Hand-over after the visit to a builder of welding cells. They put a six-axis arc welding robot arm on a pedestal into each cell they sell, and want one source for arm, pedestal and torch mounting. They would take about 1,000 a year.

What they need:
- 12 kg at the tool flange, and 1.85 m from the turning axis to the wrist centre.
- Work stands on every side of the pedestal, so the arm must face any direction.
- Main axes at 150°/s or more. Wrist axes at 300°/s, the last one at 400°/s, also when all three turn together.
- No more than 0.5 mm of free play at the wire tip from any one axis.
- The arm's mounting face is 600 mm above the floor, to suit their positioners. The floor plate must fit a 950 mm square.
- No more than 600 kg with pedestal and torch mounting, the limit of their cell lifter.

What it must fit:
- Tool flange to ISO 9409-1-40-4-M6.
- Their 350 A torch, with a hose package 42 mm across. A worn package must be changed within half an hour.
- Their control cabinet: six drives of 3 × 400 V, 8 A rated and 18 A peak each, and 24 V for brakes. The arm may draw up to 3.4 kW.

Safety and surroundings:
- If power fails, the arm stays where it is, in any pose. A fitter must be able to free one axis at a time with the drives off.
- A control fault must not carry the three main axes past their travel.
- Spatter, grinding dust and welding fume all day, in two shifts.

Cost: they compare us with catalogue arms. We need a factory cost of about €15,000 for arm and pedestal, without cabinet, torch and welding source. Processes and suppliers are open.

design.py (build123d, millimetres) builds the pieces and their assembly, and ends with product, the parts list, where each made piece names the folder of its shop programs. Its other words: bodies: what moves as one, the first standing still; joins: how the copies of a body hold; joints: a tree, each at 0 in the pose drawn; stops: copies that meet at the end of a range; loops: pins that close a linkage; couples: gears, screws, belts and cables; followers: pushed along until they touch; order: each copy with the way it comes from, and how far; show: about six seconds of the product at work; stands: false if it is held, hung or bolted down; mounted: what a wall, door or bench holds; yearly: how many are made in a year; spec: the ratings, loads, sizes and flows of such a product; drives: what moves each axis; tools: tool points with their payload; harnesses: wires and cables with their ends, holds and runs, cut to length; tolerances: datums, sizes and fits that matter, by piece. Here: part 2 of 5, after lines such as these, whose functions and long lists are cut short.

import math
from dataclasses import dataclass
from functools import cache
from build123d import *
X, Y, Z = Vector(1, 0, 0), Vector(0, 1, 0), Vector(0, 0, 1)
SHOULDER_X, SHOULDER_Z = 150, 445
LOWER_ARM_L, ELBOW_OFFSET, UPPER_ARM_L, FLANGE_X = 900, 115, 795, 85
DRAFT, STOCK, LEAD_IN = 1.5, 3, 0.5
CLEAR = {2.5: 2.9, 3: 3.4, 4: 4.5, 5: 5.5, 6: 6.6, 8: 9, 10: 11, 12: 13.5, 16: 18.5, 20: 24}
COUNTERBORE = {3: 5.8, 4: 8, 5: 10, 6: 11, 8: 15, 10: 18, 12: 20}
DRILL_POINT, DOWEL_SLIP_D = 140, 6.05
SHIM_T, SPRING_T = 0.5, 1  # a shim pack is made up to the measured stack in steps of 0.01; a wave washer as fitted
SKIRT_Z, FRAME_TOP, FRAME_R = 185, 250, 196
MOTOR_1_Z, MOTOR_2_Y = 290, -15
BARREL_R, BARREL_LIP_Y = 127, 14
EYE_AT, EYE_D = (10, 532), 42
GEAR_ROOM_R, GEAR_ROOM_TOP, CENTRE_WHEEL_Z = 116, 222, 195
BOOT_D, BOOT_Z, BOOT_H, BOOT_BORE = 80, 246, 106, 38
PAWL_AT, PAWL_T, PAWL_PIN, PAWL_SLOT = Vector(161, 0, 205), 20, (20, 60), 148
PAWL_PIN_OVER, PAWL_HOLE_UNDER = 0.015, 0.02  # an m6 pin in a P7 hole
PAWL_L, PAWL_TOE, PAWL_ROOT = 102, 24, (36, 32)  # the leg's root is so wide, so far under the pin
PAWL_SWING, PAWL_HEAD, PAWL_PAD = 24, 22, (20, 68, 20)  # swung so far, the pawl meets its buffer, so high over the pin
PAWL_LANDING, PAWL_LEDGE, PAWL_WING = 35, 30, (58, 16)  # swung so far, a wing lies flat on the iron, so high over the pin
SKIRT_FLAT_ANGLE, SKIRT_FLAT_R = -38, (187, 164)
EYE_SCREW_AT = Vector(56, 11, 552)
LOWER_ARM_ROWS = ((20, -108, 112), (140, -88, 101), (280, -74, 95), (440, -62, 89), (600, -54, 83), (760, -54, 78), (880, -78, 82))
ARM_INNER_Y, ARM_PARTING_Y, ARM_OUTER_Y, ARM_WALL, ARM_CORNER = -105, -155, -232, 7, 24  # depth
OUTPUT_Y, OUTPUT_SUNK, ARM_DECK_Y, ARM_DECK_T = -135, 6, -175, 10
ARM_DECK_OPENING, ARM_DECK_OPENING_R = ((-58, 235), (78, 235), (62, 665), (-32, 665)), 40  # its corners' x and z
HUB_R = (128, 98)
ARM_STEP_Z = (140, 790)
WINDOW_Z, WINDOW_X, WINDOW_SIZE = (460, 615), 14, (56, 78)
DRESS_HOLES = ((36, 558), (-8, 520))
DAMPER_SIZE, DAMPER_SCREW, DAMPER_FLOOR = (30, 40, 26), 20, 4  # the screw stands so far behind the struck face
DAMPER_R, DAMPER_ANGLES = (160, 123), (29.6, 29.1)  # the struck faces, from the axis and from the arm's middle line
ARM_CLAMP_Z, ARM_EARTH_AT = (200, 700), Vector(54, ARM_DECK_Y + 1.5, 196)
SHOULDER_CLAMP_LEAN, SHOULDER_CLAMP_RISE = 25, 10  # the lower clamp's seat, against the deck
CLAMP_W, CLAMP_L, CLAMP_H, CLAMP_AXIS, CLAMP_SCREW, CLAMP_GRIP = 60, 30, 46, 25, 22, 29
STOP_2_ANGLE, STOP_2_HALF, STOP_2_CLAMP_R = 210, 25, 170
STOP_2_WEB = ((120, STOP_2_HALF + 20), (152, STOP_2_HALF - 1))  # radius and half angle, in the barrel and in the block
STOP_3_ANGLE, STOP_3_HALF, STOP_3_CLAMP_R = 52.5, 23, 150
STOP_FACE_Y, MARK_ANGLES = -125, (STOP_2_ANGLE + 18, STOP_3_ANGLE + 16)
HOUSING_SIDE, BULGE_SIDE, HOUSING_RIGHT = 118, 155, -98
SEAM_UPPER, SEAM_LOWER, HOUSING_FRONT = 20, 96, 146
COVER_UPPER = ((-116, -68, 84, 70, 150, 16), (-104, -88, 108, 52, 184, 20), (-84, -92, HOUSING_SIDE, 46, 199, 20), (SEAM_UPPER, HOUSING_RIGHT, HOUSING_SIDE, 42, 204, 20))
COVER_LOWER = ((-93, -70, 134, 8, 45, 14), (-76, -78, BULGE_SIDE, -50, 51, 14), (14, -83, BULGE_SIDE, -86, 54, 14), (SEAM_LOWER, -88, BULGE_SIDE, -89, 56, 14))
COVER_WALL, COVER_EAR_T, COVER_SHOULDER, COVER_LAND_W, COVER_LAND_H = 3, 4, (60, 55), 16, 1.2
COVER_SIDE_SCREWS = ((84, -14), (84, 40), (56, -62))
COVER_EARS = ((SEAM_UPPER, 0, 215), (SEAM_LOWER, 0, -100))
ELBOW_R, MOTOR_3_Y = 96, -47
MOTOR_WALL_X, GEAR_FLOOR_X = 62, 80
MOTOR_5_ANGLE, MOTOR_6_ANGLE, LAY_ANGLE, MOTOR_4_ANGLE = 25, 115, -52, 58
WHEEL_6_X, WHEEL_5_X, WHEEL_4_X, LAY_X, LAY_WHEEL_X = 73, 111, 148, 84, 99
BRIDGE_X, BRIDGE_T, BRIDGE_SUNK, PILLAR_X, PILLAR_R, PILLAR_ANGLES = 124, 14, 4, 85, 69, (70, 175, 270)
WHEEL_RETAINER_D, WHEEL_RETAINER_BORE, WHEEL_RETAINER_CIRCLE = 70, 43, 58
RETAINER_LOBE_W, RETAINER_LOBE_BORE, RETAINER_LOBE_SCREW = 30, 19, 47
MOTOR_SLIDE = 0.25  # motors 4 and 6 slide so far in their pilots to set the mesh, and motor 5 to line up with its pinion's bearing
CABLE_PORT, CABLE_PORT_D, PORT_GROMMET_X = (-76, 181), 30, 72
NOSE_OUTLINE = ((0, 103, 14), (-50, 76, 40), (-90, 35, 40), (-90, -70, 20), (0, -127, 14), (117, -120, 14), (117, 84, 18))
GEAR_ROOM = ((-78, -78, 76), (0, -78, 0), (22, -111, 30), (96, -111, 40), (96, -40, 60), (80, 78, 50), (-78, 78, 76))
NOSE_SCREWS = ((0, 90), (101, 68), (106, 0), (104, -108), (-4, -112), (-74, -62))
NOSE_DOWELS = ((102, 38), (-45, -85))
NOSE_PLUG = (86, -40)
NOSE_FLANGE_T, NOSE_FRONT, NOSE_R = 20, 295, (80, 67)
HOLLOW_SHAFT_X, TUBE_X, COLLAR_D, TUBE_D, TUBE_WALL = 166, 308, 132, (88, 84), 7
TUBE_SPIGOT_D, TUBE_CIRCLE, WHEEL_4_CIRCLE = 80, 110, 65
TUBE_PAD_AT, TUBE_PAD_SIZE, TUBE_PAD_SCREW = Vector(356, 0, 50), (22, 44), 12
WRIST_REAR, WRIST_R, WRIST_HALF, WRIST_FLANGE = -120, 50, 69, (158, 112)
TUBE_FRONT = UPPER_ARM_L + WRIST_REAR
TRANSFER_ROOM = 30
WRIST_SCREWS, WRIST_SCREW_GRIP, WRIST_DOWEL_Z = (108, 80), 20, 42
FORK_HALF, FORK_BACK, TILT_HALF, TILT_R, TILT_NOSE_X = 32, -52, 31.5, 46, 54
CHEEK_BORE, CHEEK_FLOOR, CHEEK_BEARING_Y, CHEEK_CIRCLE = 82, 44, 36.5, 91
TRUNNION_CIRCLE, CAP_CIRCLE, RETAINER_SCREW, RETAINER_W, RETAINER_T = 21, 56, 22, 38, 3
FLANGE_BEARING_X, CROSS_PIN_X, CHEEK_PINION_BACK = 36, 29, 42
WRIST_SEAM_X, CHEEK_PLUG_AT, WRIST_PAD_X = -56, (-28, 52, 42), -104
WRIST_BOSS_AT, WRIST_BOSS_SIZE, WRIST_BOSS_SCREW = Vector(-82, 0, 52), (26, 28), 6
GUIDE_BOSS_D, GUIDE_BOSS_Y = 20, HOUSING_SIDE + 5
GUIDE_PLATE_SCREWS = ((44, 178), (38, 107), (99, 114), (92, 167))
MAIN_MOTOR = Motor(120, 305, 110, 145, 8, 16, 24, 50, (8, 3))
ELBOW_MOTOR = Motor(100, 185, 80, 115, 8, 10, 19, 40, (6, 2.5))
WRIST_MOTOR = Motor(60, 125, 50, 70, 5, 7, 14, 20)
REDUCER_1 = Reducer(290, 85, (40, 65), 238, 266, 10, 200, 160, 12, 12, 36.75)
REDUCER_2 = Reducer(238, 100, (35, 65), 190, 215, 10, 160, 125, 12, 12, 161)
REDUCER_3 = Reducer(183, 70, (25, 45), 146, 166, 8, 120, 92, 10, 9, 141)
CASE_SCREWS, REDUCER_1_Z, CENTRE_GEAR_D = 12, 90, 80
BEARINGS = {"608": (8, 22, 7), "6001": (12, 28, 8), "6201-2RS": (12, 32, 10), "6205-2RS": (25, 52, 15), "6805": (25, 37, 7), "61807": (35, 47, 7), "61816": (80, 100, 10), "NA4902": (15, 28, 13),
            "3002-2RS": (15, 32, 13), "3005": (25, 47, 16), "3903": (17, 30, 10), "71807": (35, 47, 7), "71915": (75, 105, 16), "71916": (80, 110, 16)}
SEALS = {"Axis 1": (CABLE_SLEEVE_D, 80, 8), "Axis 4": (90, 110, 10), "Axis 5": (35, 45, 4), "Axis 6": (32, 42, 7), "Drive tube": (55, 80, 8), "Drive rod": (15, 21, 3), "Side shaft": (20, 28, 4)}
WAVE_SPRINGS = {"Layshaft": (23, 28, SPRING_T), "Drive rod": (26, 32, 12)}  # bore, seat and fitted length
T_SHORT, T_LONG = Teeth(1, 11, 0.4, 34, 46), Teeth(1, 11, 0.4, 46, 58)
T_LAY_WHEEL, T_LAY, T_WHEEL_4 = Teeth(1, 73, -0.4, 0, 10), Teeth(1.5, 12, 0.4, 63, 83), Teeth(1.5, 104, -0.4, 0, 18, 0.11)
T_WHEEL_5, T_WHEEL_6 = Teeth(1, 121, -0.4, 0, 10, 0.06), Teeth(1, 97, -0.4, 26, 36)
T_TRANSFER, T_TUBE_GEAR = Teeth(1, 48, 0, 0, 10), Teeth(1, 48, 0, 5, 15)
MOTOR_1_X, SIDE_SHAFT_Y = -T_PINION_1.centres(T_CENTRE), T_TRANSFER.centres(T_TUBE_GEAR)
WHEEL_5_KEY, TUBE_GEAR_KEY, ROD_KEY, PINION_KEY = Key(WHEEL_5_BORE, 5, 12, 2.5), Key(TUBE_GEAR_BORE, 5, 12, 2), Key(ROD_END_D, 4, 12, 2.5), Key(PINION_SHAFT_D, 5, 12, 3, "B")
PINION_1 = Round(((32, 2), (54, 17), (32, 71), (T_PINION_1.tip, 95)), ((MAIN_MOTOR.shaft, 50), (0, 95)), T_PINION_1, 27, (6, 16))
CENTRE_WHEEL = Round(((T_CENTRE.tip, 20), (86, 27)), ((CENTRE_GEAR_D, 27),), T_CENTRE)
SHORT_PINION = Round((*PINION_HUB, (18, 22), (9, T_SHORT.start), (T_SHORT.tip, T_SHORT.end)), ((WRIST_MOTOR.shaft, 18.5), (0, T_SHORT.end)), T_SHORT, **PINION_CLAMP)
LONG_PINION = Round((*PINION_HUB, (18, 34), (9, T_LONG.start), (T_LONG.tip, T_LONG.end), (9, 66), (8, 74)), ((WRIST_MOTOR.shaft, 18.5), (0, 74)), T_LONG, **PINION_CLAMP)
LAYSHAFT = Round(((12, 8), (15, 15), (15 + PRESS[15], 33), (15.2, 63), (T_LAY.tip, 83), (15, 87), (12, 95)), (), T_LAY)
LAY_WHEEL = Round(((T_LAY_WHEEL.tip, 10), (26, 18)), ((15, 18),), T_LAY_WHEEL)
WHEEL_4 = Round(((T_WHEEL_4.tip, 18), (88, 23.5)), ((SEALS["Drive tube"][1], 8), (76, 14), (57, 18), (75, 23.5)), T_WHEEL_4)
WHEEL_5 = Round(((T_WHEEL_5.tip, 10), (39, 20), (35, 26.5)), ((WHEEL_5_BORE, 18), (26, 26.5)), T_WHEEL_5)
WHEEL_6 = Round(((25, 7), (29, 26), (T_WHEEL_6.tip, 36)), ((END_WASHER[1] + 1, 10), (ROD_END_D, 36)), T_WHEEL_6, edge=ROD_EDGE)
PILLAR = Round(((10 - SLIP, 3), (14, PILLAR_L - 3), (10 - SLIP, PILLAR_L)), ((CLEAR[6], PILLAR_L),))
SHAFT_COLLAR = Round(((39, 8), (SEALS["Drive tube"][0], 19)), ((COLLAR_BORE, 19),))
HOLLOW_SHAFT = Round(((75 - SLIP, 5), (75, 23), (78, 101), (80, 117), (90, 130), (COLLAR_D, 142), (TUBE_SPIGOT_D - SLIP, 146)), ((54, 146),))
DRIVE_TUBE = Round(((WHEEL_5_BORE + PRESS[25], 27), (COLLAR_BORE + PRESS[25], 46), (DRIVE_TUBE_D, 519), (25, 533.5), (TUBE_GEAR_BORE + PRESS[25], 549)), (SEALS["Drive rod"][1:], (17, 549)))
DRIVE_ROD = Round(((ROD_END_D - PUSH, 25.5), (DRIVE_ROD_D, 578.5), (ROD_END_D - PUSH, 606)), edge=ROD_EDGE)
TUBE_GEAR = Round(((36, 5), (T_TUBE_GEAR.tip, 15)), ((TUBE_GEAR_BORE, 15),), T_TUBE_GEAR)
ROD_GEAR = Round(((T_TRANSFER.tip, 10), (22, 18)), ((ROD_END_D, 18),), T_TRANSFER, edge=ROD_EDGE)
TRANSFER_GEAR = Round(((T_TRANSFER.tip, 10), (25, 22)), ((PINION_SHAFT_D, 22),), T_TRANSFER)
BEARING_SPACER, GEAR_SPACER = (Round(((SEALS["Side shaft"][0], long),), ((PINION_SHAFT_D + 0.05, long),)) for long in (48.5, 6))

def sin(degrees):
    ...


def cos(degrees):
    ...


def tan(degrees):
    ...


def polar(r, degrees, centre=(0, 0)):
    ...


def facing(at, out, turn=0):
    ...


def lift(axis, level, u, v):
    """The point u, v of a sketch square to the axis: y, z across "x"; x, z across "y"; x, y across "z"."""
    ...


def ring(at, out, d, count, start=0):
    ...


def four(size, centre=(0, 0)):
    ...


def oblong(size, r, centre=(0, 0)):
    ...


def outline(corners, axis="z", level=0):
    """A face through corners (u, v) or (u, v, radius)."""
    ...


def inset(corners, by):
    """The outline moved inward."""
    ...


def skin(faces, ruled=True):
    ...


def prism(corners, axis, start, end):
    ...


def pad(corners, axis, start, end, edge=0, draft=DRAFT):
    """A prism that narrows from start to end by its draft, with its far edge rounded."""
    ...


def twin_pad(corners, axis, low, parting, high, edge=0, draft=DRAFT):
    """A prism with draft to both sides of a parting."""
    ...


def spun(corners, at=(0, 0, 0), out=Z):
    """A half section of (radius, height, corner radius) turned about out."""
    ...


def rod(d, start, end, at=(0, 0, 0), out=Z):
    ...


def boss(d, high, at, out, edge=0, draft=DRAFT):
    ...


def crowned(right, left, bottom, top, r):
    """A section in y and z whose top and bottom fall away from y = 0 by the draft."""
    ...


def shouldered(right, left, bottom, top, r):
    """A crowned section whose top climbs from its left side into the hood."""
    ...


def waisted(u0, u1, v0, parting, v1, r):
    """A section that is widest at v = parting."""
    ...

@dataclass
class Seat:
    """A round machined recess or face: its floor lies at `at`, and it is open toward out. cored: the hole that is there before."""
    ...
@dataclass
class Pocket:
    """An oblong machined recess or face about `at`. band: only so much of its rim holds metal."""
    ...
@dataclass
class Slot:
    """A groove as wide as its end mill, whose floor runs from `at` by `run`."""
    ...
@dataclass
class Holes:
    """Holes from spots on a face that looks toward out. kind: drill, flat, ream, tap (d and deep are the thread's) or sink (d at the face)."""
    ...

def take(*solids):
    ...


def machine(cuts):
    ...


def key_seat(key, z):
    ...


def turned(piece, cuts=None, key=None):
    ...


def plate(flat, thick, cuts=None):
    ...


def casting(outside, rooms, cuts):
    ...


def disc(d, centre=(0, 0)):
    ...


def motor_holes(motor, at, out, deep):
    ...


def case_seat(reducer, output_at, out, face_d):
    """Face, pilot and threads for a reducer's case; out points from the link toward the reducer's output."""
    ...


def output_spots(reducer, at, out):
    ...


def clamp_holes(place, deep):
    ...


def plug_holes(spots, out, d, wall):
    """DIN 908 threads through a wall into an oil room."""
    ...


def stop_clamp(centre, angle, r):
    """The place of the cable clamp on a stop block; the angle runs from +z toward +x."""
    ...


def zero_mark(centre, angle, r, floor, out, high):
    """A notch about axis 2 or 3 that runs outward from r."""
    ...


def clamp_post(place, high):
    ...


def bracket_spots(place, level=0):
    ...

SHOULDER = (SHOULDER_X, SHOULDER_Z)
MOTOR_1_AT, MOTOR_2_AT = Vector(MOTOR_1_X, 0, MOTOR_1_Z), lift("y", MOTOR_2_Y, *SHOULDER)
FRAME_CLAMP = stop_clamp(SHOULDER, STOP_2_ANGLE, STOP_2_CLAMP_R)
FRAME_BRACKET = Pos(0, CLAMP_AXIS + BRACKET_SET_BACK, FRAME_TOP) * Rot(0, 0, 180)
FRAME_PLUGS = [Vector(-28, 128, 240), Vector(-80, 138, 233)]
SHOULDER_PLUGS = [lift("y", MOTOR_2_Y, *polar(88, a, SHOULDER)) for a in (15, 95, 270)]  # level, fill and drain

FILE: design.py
FRAME_CUTS = {
    **{f"axis 1 {name}": cut for name, cut in case_seat(REDUCER_1, (0, 0, REDUCER_1_Z), -Z, 310).items()},
    "bearing seat": Seat(Vector(0, 0, GEAR_ROOM_TOP + 10), -Z, 100, 10, 66, fit=True),
    "bearing relief": Seat(Vector(0, 0, GEAR_ROOM_TOP + 12), -Z, 92, 2, 66),
    "seal seat": Seat(Vector(0, 0, GEAR_ROOM_TOP + 21), -Z, SEALS["Axis 1"][1], 9, 66, fit=True),
    "pawl slot": Pocket(PAWL_AT + Z * PAWL_LEDGE, -Z, (PAWL_T + 1, PAWL_SLOT), 10.2, PAWL_AT.Z + PAWL_LEDGE - SKIRT_Z),
    "buffer pocket": Pocket(PAWL_AT + Z * (PAWL_HEAD + PAWL_PAD[2]), -Z, (PAWL_T + 1, PAWL_PAD[1] + 16), 10.2, PAWL_HEAD + PAWL_PAD[2] - PAWL_LEDGE),
    "pawl pin": Holes([(FRAME_R, 0, PAWL_AT.Z)], X, PAWL_PIN[0] - PAWL_HOLE_UNDER, PAWL_PIN[1] + 4, point=118),
    "axis 1 zero mark": Slot(Vector(0, 1 - FRAME_R, SKIRT_Z + 10), -Z, -Y * 6, 10),
    "bracket face": Pocket(Vector(0, 54, FRAME_TOP), Z, (68, 43), 5.5, 7),
    "motor 1 face": Pocket(MOTOR_1_AT, Z, (140, 140), 11, STOCK + 1),
    "motor 1 pilot": Seat(MOTOR_1_AT - Z * 5, Z, MAIN_MOTOR.pilot, 5, 60, fit=True),
    "motor 1 screws": motor_holes(MAIN_MOTOR, MOTOR_1_AT, Z, 16),
    "bracket screws": Holes(bracket_spots(FRAME_BRACKET), Z, 6, 10, "tap"),
    "fill face": Seat(FRAME_PLUGS[0], Z, 36, 12),
    "fill": plug_holes(FRAME_PLUGS[:1], Z, 20, FRAME_PLUGS[0].Z - GEAR_ROOM_TOP),
    "level face": Seat(FRAME_PLUGS[1], Z, 24, 14),
    "level": plug_holes(FRAME_PLUGS[1:], Z, 12, FRAME_PLUGS[1].Z - GEAR_ROOM_TOP),
    "motor 2 face": Seat(MOTOR_2_AT, Y, 204, STOCK + 1, 60),
    "motor 2 pilot": Seat(MOTOR_2_AT - Y * 5, Y, MAIN_MOTOR.pilot, 5, 60, fit=True),
    "motor 2 screws": motor_holes(MAIN_MOTOR, MOTOR_2_AT, Y, 11),
    "shoulder plugs": plug_holes(SHOULDER_PLUGS, Y, 12, 19),
    **{f"axis 2 {name}": cut for name, cut in case_seat(REDUCER_2, lift("y", OUTPUT_Y, *SHOULDER), -Y, 250).items()},
    "clamp face": Seat(FRAME_CLAMP.position, -Y, 80, STOCK + 1),
    "clamp screws": clamp_holes(FRAME_CLAMP, 13),
    "axis 2 zero mark": zero_mark(SHOULDER, MARK_ANGLES[0], HUB_R[0] - 1, STOP_FACE_Y + 3, -Y, 3),
    "eye screw": Holes([EYE_SCREW_AT], Y, 8, 12, "tap"),
}


def skirt_flat(wall):
    """Room for the lower arm as it runs into its buffer."""
    (low, high), far = SKIRT_FLAT_R, FRAME_R + 10
    return prism([(low - wall, SKIRT_Z - 2), (far, SKIRT_Z - 2), (far, FRAME_TOP), (high - wall, FRAME_TOP)], "y", -120, 120).rotate(Axis.Z, SKIRT_FLAT_ANGLE)


def pawl_boss():
    """The roof over the pawl's slot, and the eye for the outer end of its pin."""
    return [pad(oblong((PAWL_T + 24, PAWL_SLOT + 22), 18, (PAWL_AT.X, 0)), "z", SKIRT_Z, FRAME_TOP + 6, 6), boss(PAWL_PIN[0] + 18, FRAME_R - 1 - PAWL_AT.X, PAWL_AT, X, 3)]


@cache
def frame_outside():
    case_z, case_y = REDUCER_1_Z + REDUCER_1.flange[1] - STOCK, OUTPUT_Y + REDUCER_2.flange[1] - STOCK
    with BuildPart() as part:
        # Turntable
        revolve(outline([(0, case_z), (147, case_z), (149, SKIRT_Z), (FRAME_R, SKIRT_Z), (FRAME_R, 202, 12), (168, 243, 24), (0, FRAME_TOP + 5)], "y"), Axis.Z)
        take(skirt_flat(0))
        add(pawl_boss())
        # Leg and shoulder barrel, with the motor's recess
        legs = ((226, 47, 158, 86), (270, 53, 176, 40), (325, 56, 210, 10), (400, 48, 252, 4))
        loft([outline(waisted(x0, x1, -64, -12, y1, 11), "z", z) for z, x0, x1, y1 in legs])
        add(spun([(0, case_y), (BARREL_R - 3, case_y), (BARREL_R, 0, 60), (BARREL_R - 1, BARREL_LIP_Y, 6), (0, BARREL_LIP_Y)], lift("y", 0, *SHOULDER), Y))
        # Lifting eye, and the boss on the barrel's crown
        add(twin_pad([(110, 562, 0), (-16, 574, 34), (-34, 500, 30), (40, 425, 0), (90, 470, 0)], "y", -11, 0, 11, 4))
        add(twin_pad(oblong((44, 50), 20, (SHOULDER_X, SHOULDER_Z + BARREL_R - 4)), "y", -40, 0, BARREL_LIP_Y + 2, 4))
        take(spun([(0, -12), (EYE_D / 2 + 3, -12), (EYE_D / 2, 0, 20), (EYE_D / 2 + 3, 12), (0, 12)], lift("y", 0, *EYE_AT), Y))
        take(spun([(0, STOCK), (108, STOCK, 5), (113, 80), (0, 80)], MOTOR_2_AT, Y))
        # Tower of motor 1
        loft([outline(waisted(MOTOR_1_X - back, MOTOR_1_X + half, -half, 0, half, r), "z", z)
              for z, back, half, r in ((SKIRT_Z + 1, 70, 84, 50), (240, 70, 78, 40), (MOTOR_1_Z + STOCK, 66, 66, 14))], ruled=True)
        # Stop block of axis 2 with its cable post
        ends = [[polar(r, 90 - STOP_2_ANGLE + side * STOP_2_HALF, SHOULDER) for r in (126, 184)] for side in (1, -1)]
        add(pad([(*ends[0][0], 4), (*ends[0][1], 6), (70, 205, 6), (30, 205, 6), (*ends[1][1], 6), (*ends[1][0], 4), (*polar(134, 90 - STOP_2_ANGLE, SHOULDER), 0)], "y", -52, STOP_FACE_Y, 0, 1.2))
        add(clamp_post(FRAME_CLAMP, 60))
        # Web that ties the block to the barrel, just under the reducer's face
        add(pad([polar(r, 90 - STOP_2_ANGLE + side * half, SHOULDER) for side in (1, -1) for r, half in STOP_2_WEB[::side]], "y", -52, case_y + STOCK + 2))
        # Ribbed lug on the skirt
        add(pad([(-30, 150, 0), (-38, 226, 6), (-112, 232, 8), (-150, 160, 6), (-110, 110, 0)], "z", SKIRT_Z + 1, SKIRT_Z + 14, 3))
        for angle, reach in ((101, 224), (116, 248), (131, 216)):
            add(twin_pad([(150, SKIRT_Z + 5), (reach, SKIRT_Z + 5), (reach - 3, SKIRT_Z + 19, 5), (160, 240), (150, 240)], "y", -6, 0, 6).rotate(Axis.Z, angle))
    return part.part


@cache
def frame_rooms():
    low = REDUCER_1_Z + REDUCER_1.flange[1] - STOCK - 1
    with BuildPart() as gears:
        add(spun([(0, low), (GEAR_ROOM_R, low), (GEAR_ROOM_R, 232, 6), (68, 232, 4), (62, GEAR_ROOM_TOP, 3), (35, GEAR_ROOM_TOP), (35, BOOT_Z),
                  (BOOT_D / 2, BOOT_Z), (BOOT_D / 2, FRAME_TOP + 8), (0, FRAME_TOP + 8)]))
        add(spun([(0, 190), (36, 190, 4), (36, 222, 6), (50, 236, 6), (50, 270, 6), (36, 278), (36, MOTOR_1_Z + STOCK + 1), (0, MOTOR_1_Z + STOCK + 1)], (MOTOR_1_X, 0, 0)))
        # Oil pocket under the fill and level plugs
        add(prism(oblong((76, 24), 6, (-54, GEAR_ROOM_TOP - 12)), "y", 60, 148))
    with BuildPart() as skirt:
        revolve(outline([(150, SKIRT_Z - 1), (FRAME_R - 10, SKIRT_Z - 1), (FRAME_R - 10, 199, 6), (163, 232, 5), (150, 232, 5)], "y").rotate(Axis.Z, -140), Axis.Z, 232)
        take(skirt_flat(10), prism(four((100, PAWL_SLOT + 24), (PAWL_AT.X, 0)), "z", SKIRT_Z - 2, FRAME_TOP))
        add(pad(oblong((PAWL_T + 1 - 2 * STOCK, PAWL_SLOT - 2 * STOCK), 7, (PAWL_AT.X, 0)), "z", SKIRT_Z - 1, FRAME_CUTS["pawl slot"].at.Z - STOCK, draft=0.5))
    floor = OUTPUT_Y + REDUCER_2.long + 2 - STOCK
    shoulder = spun([(0, -80), (REDUCER_2.pilot / 2 - STOCK, -80), (REDUCER_2.pilot / 2 - STOCK - 1, floor, 4), (34, floor), (32, 0), (0, 0)], lift("y", 0, *SHOULDER), Y)
    with BuildPart() as leg:
        loft([outline(oblong((x1 - x0, y1 + 52), 8, ((x0 + x1) / 2, y1 / 2 - 26)), "z", z) for z, x0, x1, y1 in ((258, 66, 156, 32), (318, 70, 188, 0))])
        add(prism([(38, 256, 8), (94, 256, 8), (98, 312, 8), (26, 330, 8)], "y", -112, -64))
        add(prism(oblong((28, 46), 6, (82, 285)), "y", -70, -40))
        add(prism(oblong((30, 40), 10, (136, 286)), "y", -70, -40))
    return [gears.part, skirt.part, shoulder, leg.part]


def make_frame():
    return casting(frame_outside(), frame_rooms(), FRAME_CUTS)


def stop_pawl_flat():
    """It hangs from its pin. The base's block swings it aside onto the buffer, 2 degrees past the end of axis 1, and 5 degrees later a wing lands on the frame.
    In a crash at speed the leg then bends at its root and takes the arm's energy, and the pawl is replaced."""
    def swung(along, high, degrees):
        return polar(along, -degrees, polar(high, 90 - degrees))

    (reach, thick), squeeze = PAWL_WING, PAWL_LANDING - PAWL_SWING
    knee = swung((PAWL_LEDGE - PAWL_HEAD * cos(squeeze)) / sin(squeeze), PAWL_HEAD, PAWL_SWING)
    half = [(*knee, 10), *[(*swung(reach, high, PAWL_LANDING), 3) for high in (PAWL_LEDGE, PAWL_LEDGE - thick)], (PAWL_ROOT[0] / 2, -PAWL_ROOT[1], 12), (PAWL_TOE / 2, -PAWL_L, 10)]
    return outline([(0, PAWL_HEAD / cos(PAWL_SWING), PAWL_HEAD + 6), *half, *[(-u, v, r) for u, v, r in half[::-1]]][::-1])


STOP_PAWL_CUTS = {"pin hole": Holes([Z * PAWL_T], Z, PAWL_PIN[0] + 0.2, PAWL_T + 1)}


def make_stop_pawl():
    return plate(stop_pawl_flat(), PAWL_T, STOP_PAWL_CUTS)


def make_axis_1_pinion():
    return turned(PINION_1)


def make_centre_wheel():
    return turned(CENTRE_WHEEL)


# ==== Lower arm

HUBS = ((2, REDUCER_2, 0, HUB_R[0], 27), (3, REDUCER_3, LOWER_ARM_L, HUB_R[1], 25))  # axis, reducer, z, radius, screws' grip
# A damper's struck face lies on its x = 0 and looks toward +x, square to the stop block's way.
DAMPERS = [Pos(0, OUTPUT_Y + OUTPUT_SUNK - 2, z) * Rot(0, base + side * angle, 0) * Pos(0, 0, r) * facing((0, 0, 0), Y, 90 * (1 - side))
           for z, base, r, angle in zip((0, LOWER_ARM_L), (0, 180), DAMPER_R, DAMPER_ANGLES) for side in (-1, 1)]
# The shoulder's clamp leans outward, so that the harness arches clear of the hub and swings over as axis 2 turns.
ARM_CLAMPS = [facing((0, ARM_DECK_Y - SHOULDER_CLAMP_RISE, ARM_CLAMP_Z[0]), -Y) * Rot(-SHOULDER_CLAMP_LEAN, 0, 0), facing((0, ARM_DECK_Y, ARM_CLAMP_Z[1]), -Y)]
LOWER_ARM_CUTS = {
    **{f"axis {n} pilot": Seat(Vector(0, OUTPUT_Y, z), Y, unit.output, OUTPUT_SUNK, fit=True) for n, unit, z, r, grip in HUBS},
    **{f"axis {n} zero mark": zero_mark((0, z), angle, r - 1, OUTPUT_Y - 4, Y, 10) for (n, unit, z, r, grip), angle in zip(HUBS, MARK_ANGLES)},
    "tongue mark": Slot(Vector(0, ARM_INNER_Y - 3, ARM_STEP_Z[0] - 4), Y, Z * 12, 3),
    "dress screws": Holes([lift("y", ARM_INNER_Y, *p) for p in DRESS_HOLES], Y, 8, ARM_WALL + 3, "tap"),
    **{f"axis {n} damper screws": Holes([(p * Pos(-DAMPER_SCREW, 0, 0)).position for p in pair], Y, 6, 14, "tap") for n, pair in ((2, DAMPERS[:2]), (3, DAMPERS[2:]))},
    **{f"axis {n} counterbores": Holes(output_spots(unit, (0, ARM_DECK_Y, z), -Y), -Y, COUNTERBORE[unit.output_screw], OUTPUT_Y - ARM_DECK_Y - grip, "flat") for n, unit, z, r, grip in HUBS},
    **{f"axis {n} screws": Holes(output_spots(unit, (0, OUTPUT_Y, z), Y), Y, CLEAR[unit.output_screw], grip + 1) for n, unit, z, r, grip in HUBS},
    **{f"clamp screws {k + 1}": clamp_holes(place, 13) for k, place in enumerate(ARM_CLAMPS)},
    "earth face": Seat(ARM_EARTH_AT, -Y, 18, STOCK),
    "earth screws": Holes([ARM_EARTH_AT], -Y, 6, 12, "tap"),
}


def lower_arm_loft(wall):
    return skin([outline(waisted(x0 + wall, x1 - wall, ARM_OUTER_Y + wall, ARM_PARTING_Y, ARM_INNER_Y - wall, ARM_CORNER - wall), "z", z) for z, x0, x1 in LOWER_ARM_ROWS], ruled=False)


def shoulder_clamp_wedge():
    return pad(oblong((CLAMP_W + 4, CLAMP_L + 12), 6, (0, ARM_CLAMP_Z[0] + 3)), "y", ARM_DECK_Y + 2, ARM_DECK_Y - 2 * SHOULDER_CLAMP_RISE).split(Plane(ARM_CLAMPS[0]), Keep.BOTTOM)


@cache
def lower_arm_outside():
    hub_y = OUTPUT_Y + OUTPUT_SUNK
    with BuildPart() as part:
        add(lower_arm_loft(0))
        for r, angle, step, end, way in zip(DAMPER_R, DAMPER_ANGLES, ARM_STEP_Z, (0, LOWER_ARM_L), (1, -1)):
            # The step that clears the reducer, with a tongue whose flanks back the two dampers
            back, roof = polar(DAMPER_SIZE[0], 180 - angle), r + DAMPER_SIZE[1] / 2 + 5
            tip, root = (polar(along, 90 - angle, back) for along in ((abs(step - end) - back[1]) / cos(angle), roof))
            notch = [(x, end + way * z, corner) for x, z, corner in ((*tip, 4), (*root, 4), (150, root[1], 0), (150, -30, 0))]
            take(pad(notch + [(-u, v, r) for u, v, r in notch[::-1]], "y", hub_y - 2, ARM_INNER_Y + 2, draft=-DRAFT))
            # The scoop that lets the harness swing
            scoop = [(ARM_DECK_Y + 2, -30, 0), (ARM_DECK_Y + 2, 140, 200), (ARM_OUTER_Y + 34, 240, 30), (ARM_OUTER_Y - 6, 262, 0), (ARM_OUTER_Y - 6, -30, 0)]
            take(prism([(y, end + way * z, r) for y, z, r in scoop], "x", -150, 150))
        for n, unit, z, r, grip in HUBS:
            add(spun([(0, ARM_DECK_Y), (r - 1, ARM_DECK_Y, 10), (r, ARM_PARTING_Y), (r - 1, hub_y, 4), (0, hub_y)], (0, 0, z), Y))
            take(boss(unit.output_circle - 34, 19, (0, ARM_DECK_Y - 1, z), Y, 6, 10))
        add(shoulder_clamp_wedge())
    return part.part


def lower_arm_deck():
    """The floor under the harness's two mouths. Its ends sweep into a rib along each side wall, which takes the arm's twist past the mouths."""
    with BuildPart() as deck:
        add(prism(four((300, ARM_CLAMP_Z[1] - ARM_CLAMP_Z[0]), (0, LOWER_ARM_L / 2)), "y", ARM_DECK_Y, ARM_DECK_Y + ARM_DECK_T))
        take(prism([(x, z, ARM_DECK_OPENING_R) for x, z in ARM_DECK_OPENING], "y", ARM_DECK_Y, ARM_DECK_Y + ARM_DECK_T))
        fillet([edge for face in deck.faces().filter_by(Axis.Y) for edge in face.inner_wires()[0].edges()], 4)
    return deck.part


@cache
def lower_arm_rooms():
    with BuildPart() as room:
        add(lower_arm_loft(ARM_WALL))
        for end, way, solid in ((0, 1, 186), (LOWER_ARM_L, -1, 154)):
            root = [(-90, 0, 0), (-90, solid, 0), (ARM_DECK_Y + ARM_DECK_T, solid, 8), (ARM_DECK_Y + ARM_DECK_T, 220, 0), (ARM_DECK_Y, 220, 0), (ARM_DECK_Y, 150, 0), (ARM_OUTER_Y, 156, 0), (ARM_OUTER_Y, 0, 0)]
            take(prism([(y, end + way * z, r) for y, z, r in root], "x", -150, 150))
        take(lower_arm_deck())
        fillet(room.edges().filter_by(GeomType.BSPLINE).filter_by_position(Axis.Y, ARM_DECK_Y - 1, ARM_DECK_Y + ARM_DECK_T + 1).sort_by(SortBy.LENGTH)[-4:], 3)
        take(shoulder_clamp_wedge())
        for z in WINDOW_Z:
            add(pad(oblong(WINDOW_SIZE, 20, (WINDOW_X, z)), "y", ARM_INNER_Y - ARM_WALL - 2, ARM_INNER_Y + 30))
    return [room.part]


def make_lower_arm():
    return casting(lower_arm_outside(), lower_arm_rooms(), LOWER_ARM_CUTS)


# ==== Arm housing, measured from axis 3

AXIS_4 = (0, ELBOW_OFFSET)
LAY = polar(T_LAY.centres(T_WHEEL_4), LAY_ANGLE, AXIS_4)
WRIST_MOTORS = {4: polar(T_SHORT.centres(T_LAY_WHEEL), MOTOR_4_ANGLE, LAY), 5: polar(T_LONG.centres(T_WHEEL_5), MOTOR_5_ANGLE, AXIS_4),
                6: polar(T_SHORT.centres(T_WHEEL_6), MOTOR_6_ANGLE, AXIS_4)}
PILLARS = [polar(PILLAR_R, a, AXIS_4) for a in PILLAR_ANGLES]
HOUSING_CLAMP = stop_clamp((0, 0), STOP_3_ANGLE, STOP_3_CLAMP_R)
MOTOR_3_AT, LUG_Y = Vector(0, MOTOR_3_Y, 0), BULGE_SIDE - COVER_WALL
ELBOW_PLUG = Vector(HOUSING_FRONT, 136, 30)
REDUCER_3_PLUGS, MOTOR_3_WALL = [lift("y", MOTOR_3_Y, *polar(60, a)) for a in (-14, -90)], 16


def raised(corners):
    """An outline given about axis 4, measured from axis 3."""
    return [(y, z + ELBOW_OFFSET, *r) for y, z, *r in corners]

ARM_HOUSING_CUTS = {
    "front face": Pocket(Vector(HOUSING_FRONT, 30, 105), X, (440, 300), 45, STOCK + 1),
    "gear floor": Seat(Vector(GEAR_FLOOR_X, *AXIS_4), X, 60, STOCK + 1),
    "wheel 6 seat": Seat(Vector(WHEEL_6_X, *AXIS_4), X, 37, GEAR_FLOOR_X - WHEEL_6_X, fit=True),
    "wheel 6 relief": Seat(Vector(WHEEL_6_X - 1, *AXIS_4), X, 32, 1),
    "layshaft seat": Seat(Vector(LAY_X - SPRING_T, *LAY), X, 28, 8 + SPRING_T, fit=True),
    "pillar faces": Holes([(PILLAR_X + STOCK, *p) for p in PILLARS], X, 16, STOCK, "flat"),
    "pillar seats": Holes([(PILLAR_X, *p) for p in PILLARS], X, 10, 3.5, "flat"),
    "pillar screws": Holes([(PILLAR_X - 3.5, *p) for p in PILLARS], X, 6, 14.5, "tap", point=118),
    "nose screws": Holes([(HOUSING_FRONT, *p) for p in raised(NOSE_SCREWS)], X, 8, 18, "tap"),
    "nose dowels": Holes([(HOUSING_FRONT, *p) for p in raised(NOSE_DOWELS)], X, 6, 10, "ream"),
    "oil plug": plug_holes([ELBOW_PLUG], X, 12, 16),
    **{f"motor {n} face": Pocket(Vector(MOTOR_WALL_X, *p), -X, (62, 62), 10.5, STOCK + 1) for n, p in WRIST_MOTORS.items()},
    **{f"motor {n} pilot": Seat(Vector(MOTOR_WALL_X + 4, *p), -X, WRIST_MOTOR.pilot + 2 * MOTOR_SLIDE, 4, fit=True) for n, p in WRIST_MOTORS.items()},
    **{f"pinion hole {n}": Seat(Vector(GEAR_FLOOR_X + STOCK + 1, *p), -X, max(SHORT_PINION.outside)[0] + 6, 18) for n, p in WRIST_MOTORS.items()},
    **{f"motor {n} screws": motor_holes(WRIST_MOTOR, (MOTOR_WALL_X, *p), -X, 10.5) for n, p in WRIST_MOTORS.items()},
    "ear screws": Holes(list(COVER_EARS), -X, 5, 10, "tap"),
    "motor 3 face": Seat(MOTOR_3_AT, Y, 136, STOCK + 1, ELBOW_MOTOR.pilot),
    "cover screws": Holes([lift("y", LUG_Y, *p) for p in COVER_SIDE_SCREWS], Y, 5, 15, "tap"),
    **{f"guide boss {k}": Seat(lift("y", GUIDE_BOSS_Y, *p), Y, GUIDE_BOSS_D + 8, STOCK + 1) for k, p in enumerate(GUIDE_PLATE_SCREWS, 1)},
    "guide screws": Holes([lift("y", GUIDE_BOSS_Y, *p) for p in GUIDE_PLATE_SCREWS], Y, 8, 18, "tap"),
    **case_seat(REDUCER_3, (0, OUTPUT_Y, 0), -Y, 2 * ELBOW_R + 2),
    "motor 3 pilot": Seat(MOTOR_3_AT + Y * (STOCK + 1), -Y, ELBOW_MOTOR.pilot, MOTOR_3_WALL + STOCK + 1, 68, fit=True),
    "motor 3 screws": motor_holes(ELBOW_MOTOR, MOTOR_3_AT - Y * MOTOR_3_WALL, -Y, MOTOR_3_WALL + 6),
    "reducer plugs": plug_holes([p - Y * MOTOR_3_WALL for p in REDUCER_3_PLUGS], -Y, 10, MOTOR_3_WALL + STOCK),
    "clamp face": Seat(HOUSING_CLAMP.position, -Y, 80, STOCK + 1),
    "clamp screws": clamp_holes(HOUSING_CLAMP, 13),
    "zero mark": zero_mark((0, 0), MARK_ANGLES[1], HUB_R[1] - 1, STOP_FACE_Y + 3, -Y, 3),
}


@cache
def arm_housing_outside():
    case_y, front = OUTPUT_Y + REDUCER_3.flange[1] - STOCK, HOUSING_FRONT + STOCK
    upper, lower = COVER_UPPER[-1], COVER_LOWER[-1]
    with BuildPart() as part:
        # Hood over the wrist motors, and its shoulder on the right
        add(prism(crowned(*upper[1:3], 58, *upper[4:]), "x", SEAM_UPPER, front))
        take(prism([(100, -120), (100, -62, 20), (front + 1, -10), (front + 1, -120)], "z", 0, 300))
        take(rod(2 * ELBOW_R + 4, 0, 20, (0, case_y + STOCK + 1, 0), -Y))
        # Gear case
        add(prism(raised(NOSE_OUTLINE), "x", SEAM_LOWER + 2, front))
        add(prism(crowned(-60, 112, -2, 90, 24), "x", MOTOR_WALL_X - STOCK, SEAM_LOWER + 4))
        # Wall in front of motor 3, and the oil sump ahead of it
        add(prism(shouldered(-70, *lower[2:]), "x", SEAM_LOWER, SEAM_LOWER + 10))
        add(pad(oblong((front - SEAM_LOWER + 6, 64), 9, ((front + SEAM_LOWER) / 2 + 4, 33)), "y", 100, BULGE_SIDE - 3, 6) & prism(four((2 * front, 400)), "z", -100, 100))
        # Elbow barrel and its web
        add(boss(2 * ELBOW_R, MOTOR_3_Y + STOCK - case_y, MOTOR_3_AT + Y * STOCK, -Y))
        add(pad([(10, -90, 0), (SEAM_LOWER + 11, -92, 14), (140, 20, 20), (140, 90, 0), (30, 80, 0)], "y", MOTOR_3_Y - 0.5, case_y + STOCK + 2))
        # Stop block of axis 3 with its cable post
        ends = [[polar(r, 90 - STOP_3_ANGLE + side * STOP_3_HALF) for r in (100, 148)] for side in (1, -1)]
        add(pad([(*ends[0][0], 4), (*ends[0][1], 6), (140, 118, 10), (*ends[1][1], 6), (*ends[1][0], 4), (*polar(106, 90 - STOP_3_ANGLE), 0)], "y", -80, STOP_FACE_Y))
        add(clamp_post(HOUSING_CLAMP, 90))
        # Bosses for the guide plate
        add([boss(GUIDE_BOSS_D, GUIDE_BOSS_Y + STOCK - HOUSING_SIDE + 2, lift("y", HOUSING_SIDE - 2, *p), Y) for p in GUIDE_PLATE_SCREWS])
        # Lugs and ears for the cover
        for x, z in COVER_SIDE_SCREWS:
            add(prism([(x - 9, z - 9, 8), (SEAM_LOWER + 2, z - 9), (SEAM_LOWER + 2, z + 9), (x - 9, z + 9, 8)], "y", LUG_Y - 12, LUG_Y))
        for x, y, z in COVER_EARS:
            add(prism(ear(y, z), "x", x, x + 16))
    return part.part


def ear(y, z):
    way = math.copysign(1, z)
    return [(y - 22, z - way * 11), (y + 22, z - way * 11), (y, z + way * 11, 8)]


@cache
def arm_housing_rooms():
    with BuildPart() as gears:
        add(prism(raised(GEAR_ROOM), "x", GEAR_FLOOR_X + STOCK, HOUSING_FRONT + STOCK + 1))
        take(boss(42, 13, (GEAR_FLOOR_X - 1, *LAY), X))
        take(*[boss(26, PILLAR_X + STOCK - GEAR_FLOOR_X, (GEAR_FLOOR_X, *p), X) for p in PILLARS])
        add(prism(oblong((22, 36), 5, (119, 37)), "y", 90, BULGE_SIDE - 10))
    with BuildPart() as motors:
        add(prism([(HOUSING_RIGHT + 6, 100, 6), (MOTOR_3_Y + STOCK + 1, 100, 0), (MOTOR_3_Y + STOCK + 1, 50, 0), (HOUSING_SIDE - 10, 50, 0), (HOUSING_SIDE - 10, 198, 14), (HOUSING_RIGHT + 6, 198, 14)],
                  "x", SEAM_UPPER - 1, MOTOR_WALL_X - STOCK))
        add(rod(CABLE_PORT_D, SEAM_UPPER, 135, (0, *CABLE_PORT), X))
    floor = OUTPUT_Y + REDUCER_3.long + 2 - STOCK
    reducer = spun([(0, -95), (REDUCER_3.pilot / 2 - STOCK, -95), (REDUCER_3.pilot / 2 - STOCK - 1, floor, 4), (36, floor), (35, MOTOR_3_Y + STOCK + 1), (0, MOTOR_3_Y + STOCK + 1)], out=Y)
    return [gears.part, motors.part, reducer]


def make_arm_housing():
    return casting(arm_housing_outside(), arm_housing_rooms(), ARM_HOUSING_CUTS)


def cover_body(wall=0):
    """The elbow cover as a full body or, with wall, the room inside it."""
    with BuildPart() as part:
        for section, rows in ((crowned, COVER_UPPER), (shouldered, COVER_LOWER)):
            shifts = [wall, 0.8 * wall, 0.3 * wall, wall / 3]
            loft([outline(inset(section(*row[1:]), wall), "x", row[0] + shift) for row, shift in zip(rows, shifts)], ruled=True)
    return part.part


def cover_opening():
    """Where the barrel and the gear case stand in the cover's way."""
    r, far = ELBOW_R + 1.5, 200
    with BuildPart() as part:
        add(skin([outline([(-r, -r + 2, r - 4), (far, -r - 8), (far, r + 8), (-r, r - 2, r - 4)], "y", y) for y in (MOTOR_3_Y + STOCK + 1, -far)]))
        add(prism([(-far, -20), (HOUSING_SIDE + 0.5, -20), (HOUSING_SIDE + 0.5, 300), (-far, 300)], "x", SEAM_UPPER, far))
    return part.part


def cover_ears():
    """The two ears, and the lands that run from the side screws to the seam."""
    r = COVER_LAND_W / 2
    lands = [[(x - r, z + r, r - 0.5), (x - r, z - r, r - 0.5), *[(SEAM_LOWER + 2, z + side * (r + (SEAM_LOWER - x + r) * tan(3))) for side in (-1, 1)]] for x, z in COVER_SIDE_SCREWS]
    return [*[pad(ear(y, z), "x", x, x - COVER_EAR_T, draft=3) for x, y, z in COVER_EARS],
            *[pad(land, "y", BULGE_SIDE - 1, BULGE_SIDE + COVER_LAND_H, draft=15).split(Plane.YZ.offset(SEAM_LOWER), Keep.BOTTOM) for land in lands]]


ELBOW_COVER_CUTS = {"side screws": Holes([lift("y", BULGE_SIDE + COVER_LAND_H, *p) for p in COVER_SIDE_SCREWS], Y, 6, COVER_WALL + COVER_LAND_H + 1),
                    "ear screws": Holes([(x - COVER_EAR_T, y, z) for x, y, z in COVER_EARS], -X, 6, COVER_EAR_T + 1)}


def make_elbow_cover():
    with BuildPart() as part:
        add([cover_body(), *cover_ears()])
        take(cover_body(COVER_WALL))
        take(cover_opening())
        machine(ELBOW_COVER_CUTS)
    return part.part


# The bridge carries both the wheel of axis 5 and the free end of its pinion. It lies on z = 0; its x and y are the housing's y and z.
BRIDGE_OUTLINE = inset([(*polar(13, 15, WRIST_MOTORS[5]), 9), *[(*p, 1) for p in PILLARS]], -8)
BRIDGE_LIP = BRIDGE_T - BEARINGS["61807"][2]
WHEEL_RETAINER_SCREWS = [*[polar(WHEEL_RETAINER_CIRCLE / 2, MOTOR_5_ANGLE + a, AXIS_4) for a in (60, 180, 300)], polar(RETAINER_LOBE_SCREW, MOTOR_5_ANGLE, AXIS_4)]
BEARING_BRIDGE_CUTS = {
    "wheel 5 seat": Seat(Vector(*AXIS_4, BRIDGE_LIP), Z, 47, BRIDGE_T - BRIDGE_LIP, fit=True),
    "wheel 5 bore": Seat(Vector(*AXIS_4, -0.5), Z, 42, BRIDGE_LIP + 0.5),
    "pinion seat": Seat(Vector(*WRIST_MOTORS[5], BRIDGE_LIP), Z, BEARINGS["608"][1], BRIDGE_T - BRIDGE_LIP, fit=True),
    "pinion bore": Seat(Vector(*WRIST_MOTORS[5], -0.5), Z, RETAINER_LOBE_BORE, BRIDGE_T + 0.5),
    "retainer screws": Holes([(*p, BRIDGE_T) for p in WHEEL_RETAINER_SCREWS], Z, 4, 9, "tap"),
    "counterbores": Holes([(*p, BRIDGE_T) for p in PILLARS], Z, COUNTERBORE[6], BRIDGE_SUNK, "flat"),
    "screws": Holes([(*p, BRIDGE_T - BRIDGE_SUNK) for p in PILLARS], Z, CLEAR[6], BRIDGE_T - BRIDGE_SUNK),
    "pillar seats": Holes([(*p, 0) for p in PILLARS], -Z, 10, 3.5, "flat"),
}


def make_bearing_bridge():
    return plate(outline(BRIDGE_OUTLINE), BRIDGE_T, BEARING_BRIDGE_CUTS)


def wheel_retainer_flat():
    """A ring over the wheel's bearing, with a lobe over the pinion's."""
    r, reach = RETAINER_LOBE_W / 2, T_LONG.centres(T_WHEEL_5)
    lobe = Pos(*AXIS_4) * Rot(0, 0, MOTOR_5_ANGLE) * outline([(0, -r), (reach + r, -r, r - 1), (reach + r, r, r - 1), (0, r)])
    holes = [disc(WHEEL_RETAINER_BORE, AXIS_4), disc(RETAINER_LOBE_BORE, WRIST_MOTORS[5]), *[disc(CLEAR[4], p) for p in WHEEL_RETAINER_SCREWS]]
    return (disc(WHEEL_RETAINER_D, AXIS_4) + lobe).cut(*holes).face()


def make_wheel_retainer():
    return plate(wheel_retainer_flat(), RETAINER_T)


WHEEL_4_CUTS = {"screws": Holes(ring(Z * WHEEL_4.inside[1][1], -Z, WHEEL_4_CIRCLE, 8), -Z, CLEAR[5], 5)}


def make_pillar():
    return turned(PILLAR)


def make_short_pinion():
    return turned(SHORT_PINION)


def make_long_pinion():
    return turned(LONG_PINION)


def make_layshaft():
    return turned(LAYSHAFT)


def make_lay_wheel():
    return turned(LAY_WHEEL)


def make_axis_4_wheel():
    return turned(WHEEL_4, WHEEL_4_CUTS)


def make_axis_5_wheel():
    return turned(WHEEL_5, key=WHEEL_5_KEY)


def make_axis_6_wheel():
    return turned(WHEEL_6, key=ROD_KEY)


# ==== Nose and upper arm, measured along axis 4 from above axis 3

LAY_ON_NOSE = (LAY[0], LAY[1] - ELBOW_OFFSET)
REAR_BEARING_X, FRONT_BEARING_X, WHEEL_ROOM_X = WHEEL_4_X + WHEEL_4.long + SHIM_T, HOLLOW_SHAFT_X + 101, HOLLOW_SHAFT_X + 4
NOSE_PLUG_AT = Vector(WHEEL_ROOM_X + 4, *NOSE_PLUG)
NOSE_CUTS = {
    "rear face": Pocket(Vector(HOUSING_FRONT, 18, -12), -X, (270, 280), 45, STOCK + 1),
    "wheel room": Seat(Vector(WHEEL_ROOM_X, 0, 0), -X, 163, WHEEL_ROOM_X - HOUSING_FRONT, 88),
    "pinion room": Seat(Vector(WHEEL_ROOM_X, *LAY_ON_NOSE), -X, 34, WHEEL_ROOM_X - HOUSING_FRONT),
    "rear bearing seat": Seat(Vector(REAR_BEARING_X + 16, 0, 0), -X, 105, REAR_BEARING_X + 16 - WHEEL_ROOM_X, 88, fit=True),
    "layshaft seat": Seat(Vector(LAY_X + LAYSHAFT.long, *LAY_ON_NOSE), -X, 28, LAY_X + LAYSHAFT.long - WHEEL_ROOM_X, fit=True),
    "layshaft relief": Seat(Vector(LAY_X + LAYSHAFT.long + 1, *LAY_ON_NOSE), -X, 23, 1),
    "screws": Holes([(HOUSING_FRONT, *p) for p in NOSE_SCREWS], -X, CLEAR[8], NOSE_FLANGE_T + 1),
    "dowels": Holes([(HOUSING_FRONT, *p) for p in NOSE_DOWELS], -X, DOWEL_SLIP_D, 11, "ream"),
    "front face": Seat(Vector(NOSE_FRONT, 0, 0), X, 150, STOCK + 1, 88),
    "front bearing seat": Seat(Vector(FRONT_BEARING_X, 0, 0), X, 110, NOSE_FRONT - FRONT_BEARING_X, 88, fit=True),
    "counterbores": Holes([(HOUSING_FRONT + NOSE_FLANGE_T + 20, *p) for p in NOSE_SCREWS], X, COUNTERBORE[8], 20, "flat"),
    "plug face": Holes([NOSE_PLUG_AT + X * 4], X, 19, 4, "flat"),
    "plug": plug_holes([(HOUSING_FRONT, *NOSE_PLUG)], -X, 12, NOSE_PLUG_AT.X + 4 - HOUSING_FRONT),
    "zero mark": Slot(Vector(NOSE_FRONT - 8, 0, COLLAR_D / 2), X, Z * 6, 8),
}


@cache
def nose_outside():
    with BuildPart() as part:
        add(pad(NOSE_OUTLINE, "x", HOUSING_FRONT - STOCK, WHEEL_ROOM_X + 7, 5))
        add(spun([(0, 170), (NOSE_R[0] + 3, 170), (NOSE_R[0], 190, 60), (NOSE_R[1], NOSE_FRONT + STOCK), (0, NOSE_FRONT + STOCK)], out=X))
        add(boss(46, 18, (WHEEL_ROOM_X, *LAY_ON_NOSE), X, 5, 5))
    return part.part


def nose_rooms():
    return [spun([(0, HOUSING_FRONT - STOCK - 1), (79, HOUSING_FRONT - STOCK - 1), (78, WHEEL_ROOM_X - STOCK, 4), (48, WHEEL_ROOM_X - STOCK), (48, 196), (66, 206, 6), (61, 252, 6), (51, 260),
                  (51, NOSE_FRONT + STOCK + 1), (0, NOSE_FRONT + STOCK + 1)], out=X)]


def make_nose():
    return casting(nose_outside(), nose_rooms(), NOSE_CUTS)


HOLLOW_SHAFT_CUTS = {"wheel screws": Holes(ring((0, 0, 0), -Z, WHEEL_4_CIRCLE, 8), -Z, 5, 10, "tap"),
                     "counterbores": Holes(ring((0, 0, 130), -Z, TUBE_CIRCLE, 8, 22.5), -Z, COUNTERBORE[6], 6.5, "flat"),
                     "tube screws": Holes(ring((0, 0, 142), Z, TUBE_CIRCLE, 8, 22.5), Z, CLEAR[6], 7),
                     "dowel": Holes([(TUBE_CIRCLE / 2, 0, 142)], Z, DOWEL_SLIP_D, 8, "ream"),
                     "zero mark": Slot(Vector(0, COLLAR_D / 2, 129.5), Z, Y * 6, 13)}


def make_hollow_shaft():
    return turned(HOLLOW_SHAFT, HOLLOW_SHAFT_CUTS)


TRANSFER_FLOOR = TUBE_FRONT - TRANSFER_ROOM
ARM_TUBE_CUTS = {
    "rear face": Seat(Vector(TUBE_X, 0, 0), -X, 150, STOCK + 1, 66),
    "spigot seat": Seat(Vector(TUBE_X + 5, 0, 0), -X, TUBE_SPIGOT_D, 5, 66, fit=True),
    "shaft screws": Holes(ring((TUBE_X, 0, 0), -X, TUBE_CIRCLE, 8, 22.5), -X, 6, 12.5, "tap"),
    "shaft dowel": Holes([(TUBE_X, TUBE_CIRCLE / 2, 0)], -X, 6, 10, "ream"),
    "dress screws": Holes([TUBE_PAD_AT + Y * side * TUBE_PAD_SCREW for side in (-1, 1)], Z, 6, 8, "tap"),
    "front face": Pocket(Vector(TUBE_FRONT, 0, 0), X, (200, 160), 45, STOCK + 1),
    "gear room": Pocket(Vector(TRANSFER_FLOOR, 0, 0), X, (2 * SIDE_SHAFT_Y + 52, 56), 26, TRANSFER_ROOM),
    "bearing seat": Seat(Vector(TRANSFER_FLOOR - 29, 0, 0), X, 52, 29, 42, fit=True),
    "screw head rooms": Holes([(TRANSFER_FLOOR, side * SIDE_SHAFT_Y, 0) for side in (-1, 1)], X, 14, 6, "flat"),
    "wrist screws": Holes([(TUBE_FRONT, *p) for p in four(WRIST_SCREWS)], X, CLEAR[8], WRIST_SCREW_GRIP + 1),
    "wrist dowels": Holes([(TUBE_FRONT, 0, side * WRIST_DOWEL_Z) for side in (-1, 1)], X, 6, 10, "ream"),
    **{f"screw notch {k + 1}": Pocket(Vector(TUBE_FRONT - WRIST_SCREW_GRIP - 30, y + math.copysign(10, y), z - math.copysign(8, z)), Z * math.copysign(1, z), (60, 46), 5.5, 26)
       for k, (y, z) in enumerate(four(WRIST_SCREWS))},
}


def wrist_section(w, h, r):
    return waisted(-w / 2, w / 2, -h / 2, 0, h / 2, r)


@cache
def arm_tube_outside():
    with BuildPart() as part:
        add(spun([(0, TUBE_X - STOCK), (COLLAR_D / 2, TUBE_X - STOCK), (COLLAR_D / 2, TUBE_X + 20, 8), (TUBE_D[0] / 2, TUBE_X + 42, 30), (TUBE_D[1] / 2, TRANSFER_FLOOR - 15), (0, TRANSFER_FLOOR - 15)], out=X))
        add(pad(oblong(TUBE_PAD_SIZE, 8, (TUBE_PAD_AT.X, 0)), "z", 30, TUBE_PAD_AT.Z, 2, 3))
        flare = ((590, 66, 64, 28), (638, WRIST_FLANGE[0] - 1, WRIST_FLANGE[1] - 2, 22), (TUBE_FRONT + STOCK, *WRIST_FLANGE, 20))
        loft([outline(wrist_section(*row), "x", x) for x, *row in flare], ruled=True)
    return part.part


def arm_tube_rooms():
    with BuildPart() as room:
        add(spun([(0, TUBE_X - STOCK - 1), (TUBE_D[0] / 2 - TUBE_WALL, TUBE_X - STOCK - 1), (TUBE_D[1] / 2 - TUBE_WALL, 608, 10), (22, 622), (22, TUBE_FRONT), (0, TUBE_FRONT)], out=X))
        add(prism(oblong((2 * SIDE_SHAFT_Y + 44, 50), 23), "x", TRANSFER_FLOOR + STOCK, TUBE_FRONT + STOCK + 1))
    return [room.part]


def make_arm_tube():
    return casting(arm_tube_outside(), arm_tube_rooms(), ARM_TUBE_CUTS)


DRIVE_TUBE_CUTS = {"rear key seat": key_seat(WHEEL_5_KEY, 11), "front key seat": key_seat(TUBE_GEAR_KEY, DRIVE_TUBE.long - 8)}
DRIVE_ROD_CUTS = {"rear key seat": key_seat(ROD_KEY, 18.5), "front key seat": key_seat(ROD_KEY, DRIVE_ROD.long - 20)}
DRIVE_ROD_THREADS = {name: Holes([Z * z], out, 6, 10.5, "tap") for name, z, out in (("rear thread", 0, -Z), ("front thread", DRIVE_ROD.long, Z))}


def make_drive_tube():
    return turned(DRIVE_TUBE, DRIVE_TUBE_CUTS)


def make_drive_rod():
    return turned(DRIVE_ROD, DRIVE_ROD_CUTS | DRIVE_ROD_THREADS)


def make_shaft_collar():
    return turned(SHAFT_COLLAR)


def make_tube_gear():
    return turned(TUBE_GEAR, key=TUBE_GEAR_KEY)


def make_rod_gear():
    return turned(ROD_GEAR, key=ROD_KEY)


def make_transfer_gear():
    return turned(TRANSFER_GEAR, key=PINION_KEY)


# ==== Wrist, measured from its centre

SIDES = {"left": Y, "right": -Y}
# A side shaft's end screw clamps needle bearing, spacer, shim, rear bearing, spacer and transfer gear against the pinion's back.
SPACER_X = -CHEEK_PINION_BACK - BEARINGS["NA4902"][2]
SIDE_BEARING_X = SPACER_X - BEARING_SPACER.long - SHIM_T
RETAINER_X = SIDE_BEARING_X - BEARINGS["3002-2RS"][2]
TRANSFER_X = RETAINER_X - GEAR_SPACER.long
ROD_BEARING_X = TRANSFER_X - T_TRANSFER.end + ROD_GEAR.long
ROD_END_X = ROD_BEARING_X + BEARINGS["6201-2RS"][2]
ROD_SEAT_X = ROD_END_X + WAVE_SPRINGS["Drive rod"][2]
FACES = {"top": Z, "bottom": -Z}
CHEEK_PLUGS = {name: [X * CHEEK_PLUG_AT[0] + side * CHEEK_PLUG_AT[1] + out * CHEEK_PLUG_AT[2] for side in SIDES.values()] for name, out in FACES.items()}
WRIST_HOUSING_CUTS = {
    "rear face": Pocket(Vector(WRIST_REAR, 0, 0), -X, (200, 160), 45, STOCK + 2),
    **{f"{name} {what}": cut for name, out in SIDES.items() for what, cut in {
        "retainer recess": Pocket(X * RETAINER_X + out * SIDE_SHAFT_Y, -X, (RETAINER_W + 1, 2 * RETAINER_SCREW + 13), 10.5, RETAINER_T),
        "rear seat": Seat(X * SIDE_BEARING_X + out * SIDE_SHAFT_Y, -X, 32, SIDE_BEARING_X - RETAINER_X, 16, fit=True),
        "needle seat": Seat(out * SIDE_SHAFT_Y - X * CHEEK_PINION_BACK, -X, 28, -CHEEK_PINION_BACK - SIDE_BEARING_X, 16, fit=True),
        "pinion room": Seat(out * SIDE_SHAFT_Y - X * 25.5, -X, 26.6, CHEEK_PINION_BACK - 25.5, 16)}.items()},
    "rod seat": Seat(X * ROD_SEAT_X, -X, 32, ROD_SEAT_X - WRIST_REAR, fit=True),
    "tube screws": Holes([(WRIST_REAR, *p) for p in four(WRIST_SCREWS)], -X, 8, 17, "tap"),
    "dowels": Holes([(WRIST_REAR, 0, side * WRIST_DOWEL_Z) for side in (-1, 1)], -X, DOWEL_SLIP_D, 11, "ream"),
    "retainer screws": Holes([(RETAINER_X, *p) for p in four((2 * SIDE_SHAFT_Y, 2 * RETAINER_SCREW))], -X, 4, 8, "tap"),
    **{f"{name} {what}": cut for name, out in SIDES.items() for what, cut in {
        "cheek face": Seat(out * WRIST_HALF, out, 2 * WRIST_R + 2, STOCK + 3),
        "gear room": Seat(out * CHEEK_FLOOR, out, CHEEK_BORE, WRIST_HALF - CHEEK_FLOOR, fit=True),
        "bearing seat": Seat(out * CHEEK_BEARING_Y, out, 47, CHEEK_FLOOR - CHEEK_BEARING_Y, fit=True),
        "seal seat": Seat(out * (FORK_HALF - 1.9), out, SEALS["Axis 5"][1], CHEEK_BEARING_Y - FORK_HALF + 1.9, fit=True, square=True),
        "cover screws": Holes(ring(out * WRIST_HALF, out, CHEEK_CIRCLE, 6, 30), out, 3, 7, "tap")}.items()},
    **{f"{name} {what}": cut for name, out in FACES.items() for what, cut in {
        "seam": Slot(Vector(WRIST_SEAM_X, -WRIST_HALF, 0) + out * 43.5, out, Y * 2 * WRIST_HALF, 2.5, 3),
        "plug faces": Holes([p + out * 8 for p in CHEEK_PLUGS[name]], out, 16, 8, "flat"),
        "plugs": plug_holes(CHEEK_PLUGS[name], out, 10, 11)}.items()},
    "gauge seat": Pocket(Vector(WRIST_PAD_X, 0, 51), Z, (24, 30), 6.2, 7),
    "dress screws": Holes([WRIST_BOSS_AT + X * side * WRIST_BOSS_SCREW for side in (-1, 1)], Z, 5, 10, "tap"),
    "zero mark": Slot(Vector(0, FORK_HALF - 4, WRIST_R - 3), Z, Y * 9, 4),
    **{f"{name} fork": Pocket(Vector(FORK_BACK + 60, 0, 0) - out * 0.5, out, (120, 2 * FORK_HALF), 10.2, WRIST_R + 2, 12) for name, out in FACES.items()},
}


@cache
def wrist_housing_outside():
    with BuildPart() as part:
        rows = ((WRIST_REAR - STOCK - 2, *WRIST_FLANGE, 20), (-100, WRIST_FLANGE[0] - 4, WRIST_FLANGE[1] - 4, 20), (-80, 2 * WRIST_HALF + 4, 94, 18), (-10, 2 * WRIST_HALF - 6, 84, 14))
        loft([outline(wrist_section(*row), "x", x) for x, *row in rows], ruled=True)
        add(spun([(0, -WRIST_HALF - STOCK - 1), (WRIST_R, -WRIST_HALF - 2), (WRIST_R, WRIST_HALF + 2), (0, WRIST_HALF + STOCK + 1)], out=Y))
        add(pad(oblong(WRIST_BOSS_SIZE, 6, (WRIST_BOSS_AT.X, 0)), "z", 40, WRIST_BOSS_AT.Z, 1.5, 3))
        # Draft on the rear face, and the gap of the fork with its slopes for the tilt housing's nose
        take(prism([(WRIST_REAR - STOCK - 1, 0), (WRIST_REAR - 2, 70), (-140, 70), (-140, -70), (WRIST_REAR - 2, -70)], "y", -90, 90))
        slope = [(70, 70), (-79, 70), (FORK_BACK + 2, 20, 10), (FORK_BACK + STOCK, 0)]
        gap = [(FORK_HALF - STOCK, 0), (FORK_HALF - 1, 70), (1 - FORK_HALF, 70), (STOCK - FORK_HALF, 0), (1 - FORK_HALF, -70), (FORK_HALF - 1, -70)]
        take(prism(slope + [(x, -z, *r) for x, z, *r in slope[-2::-1]], "y", -40, 40) & prism(gap, "x", -90, 80))
    return part.part
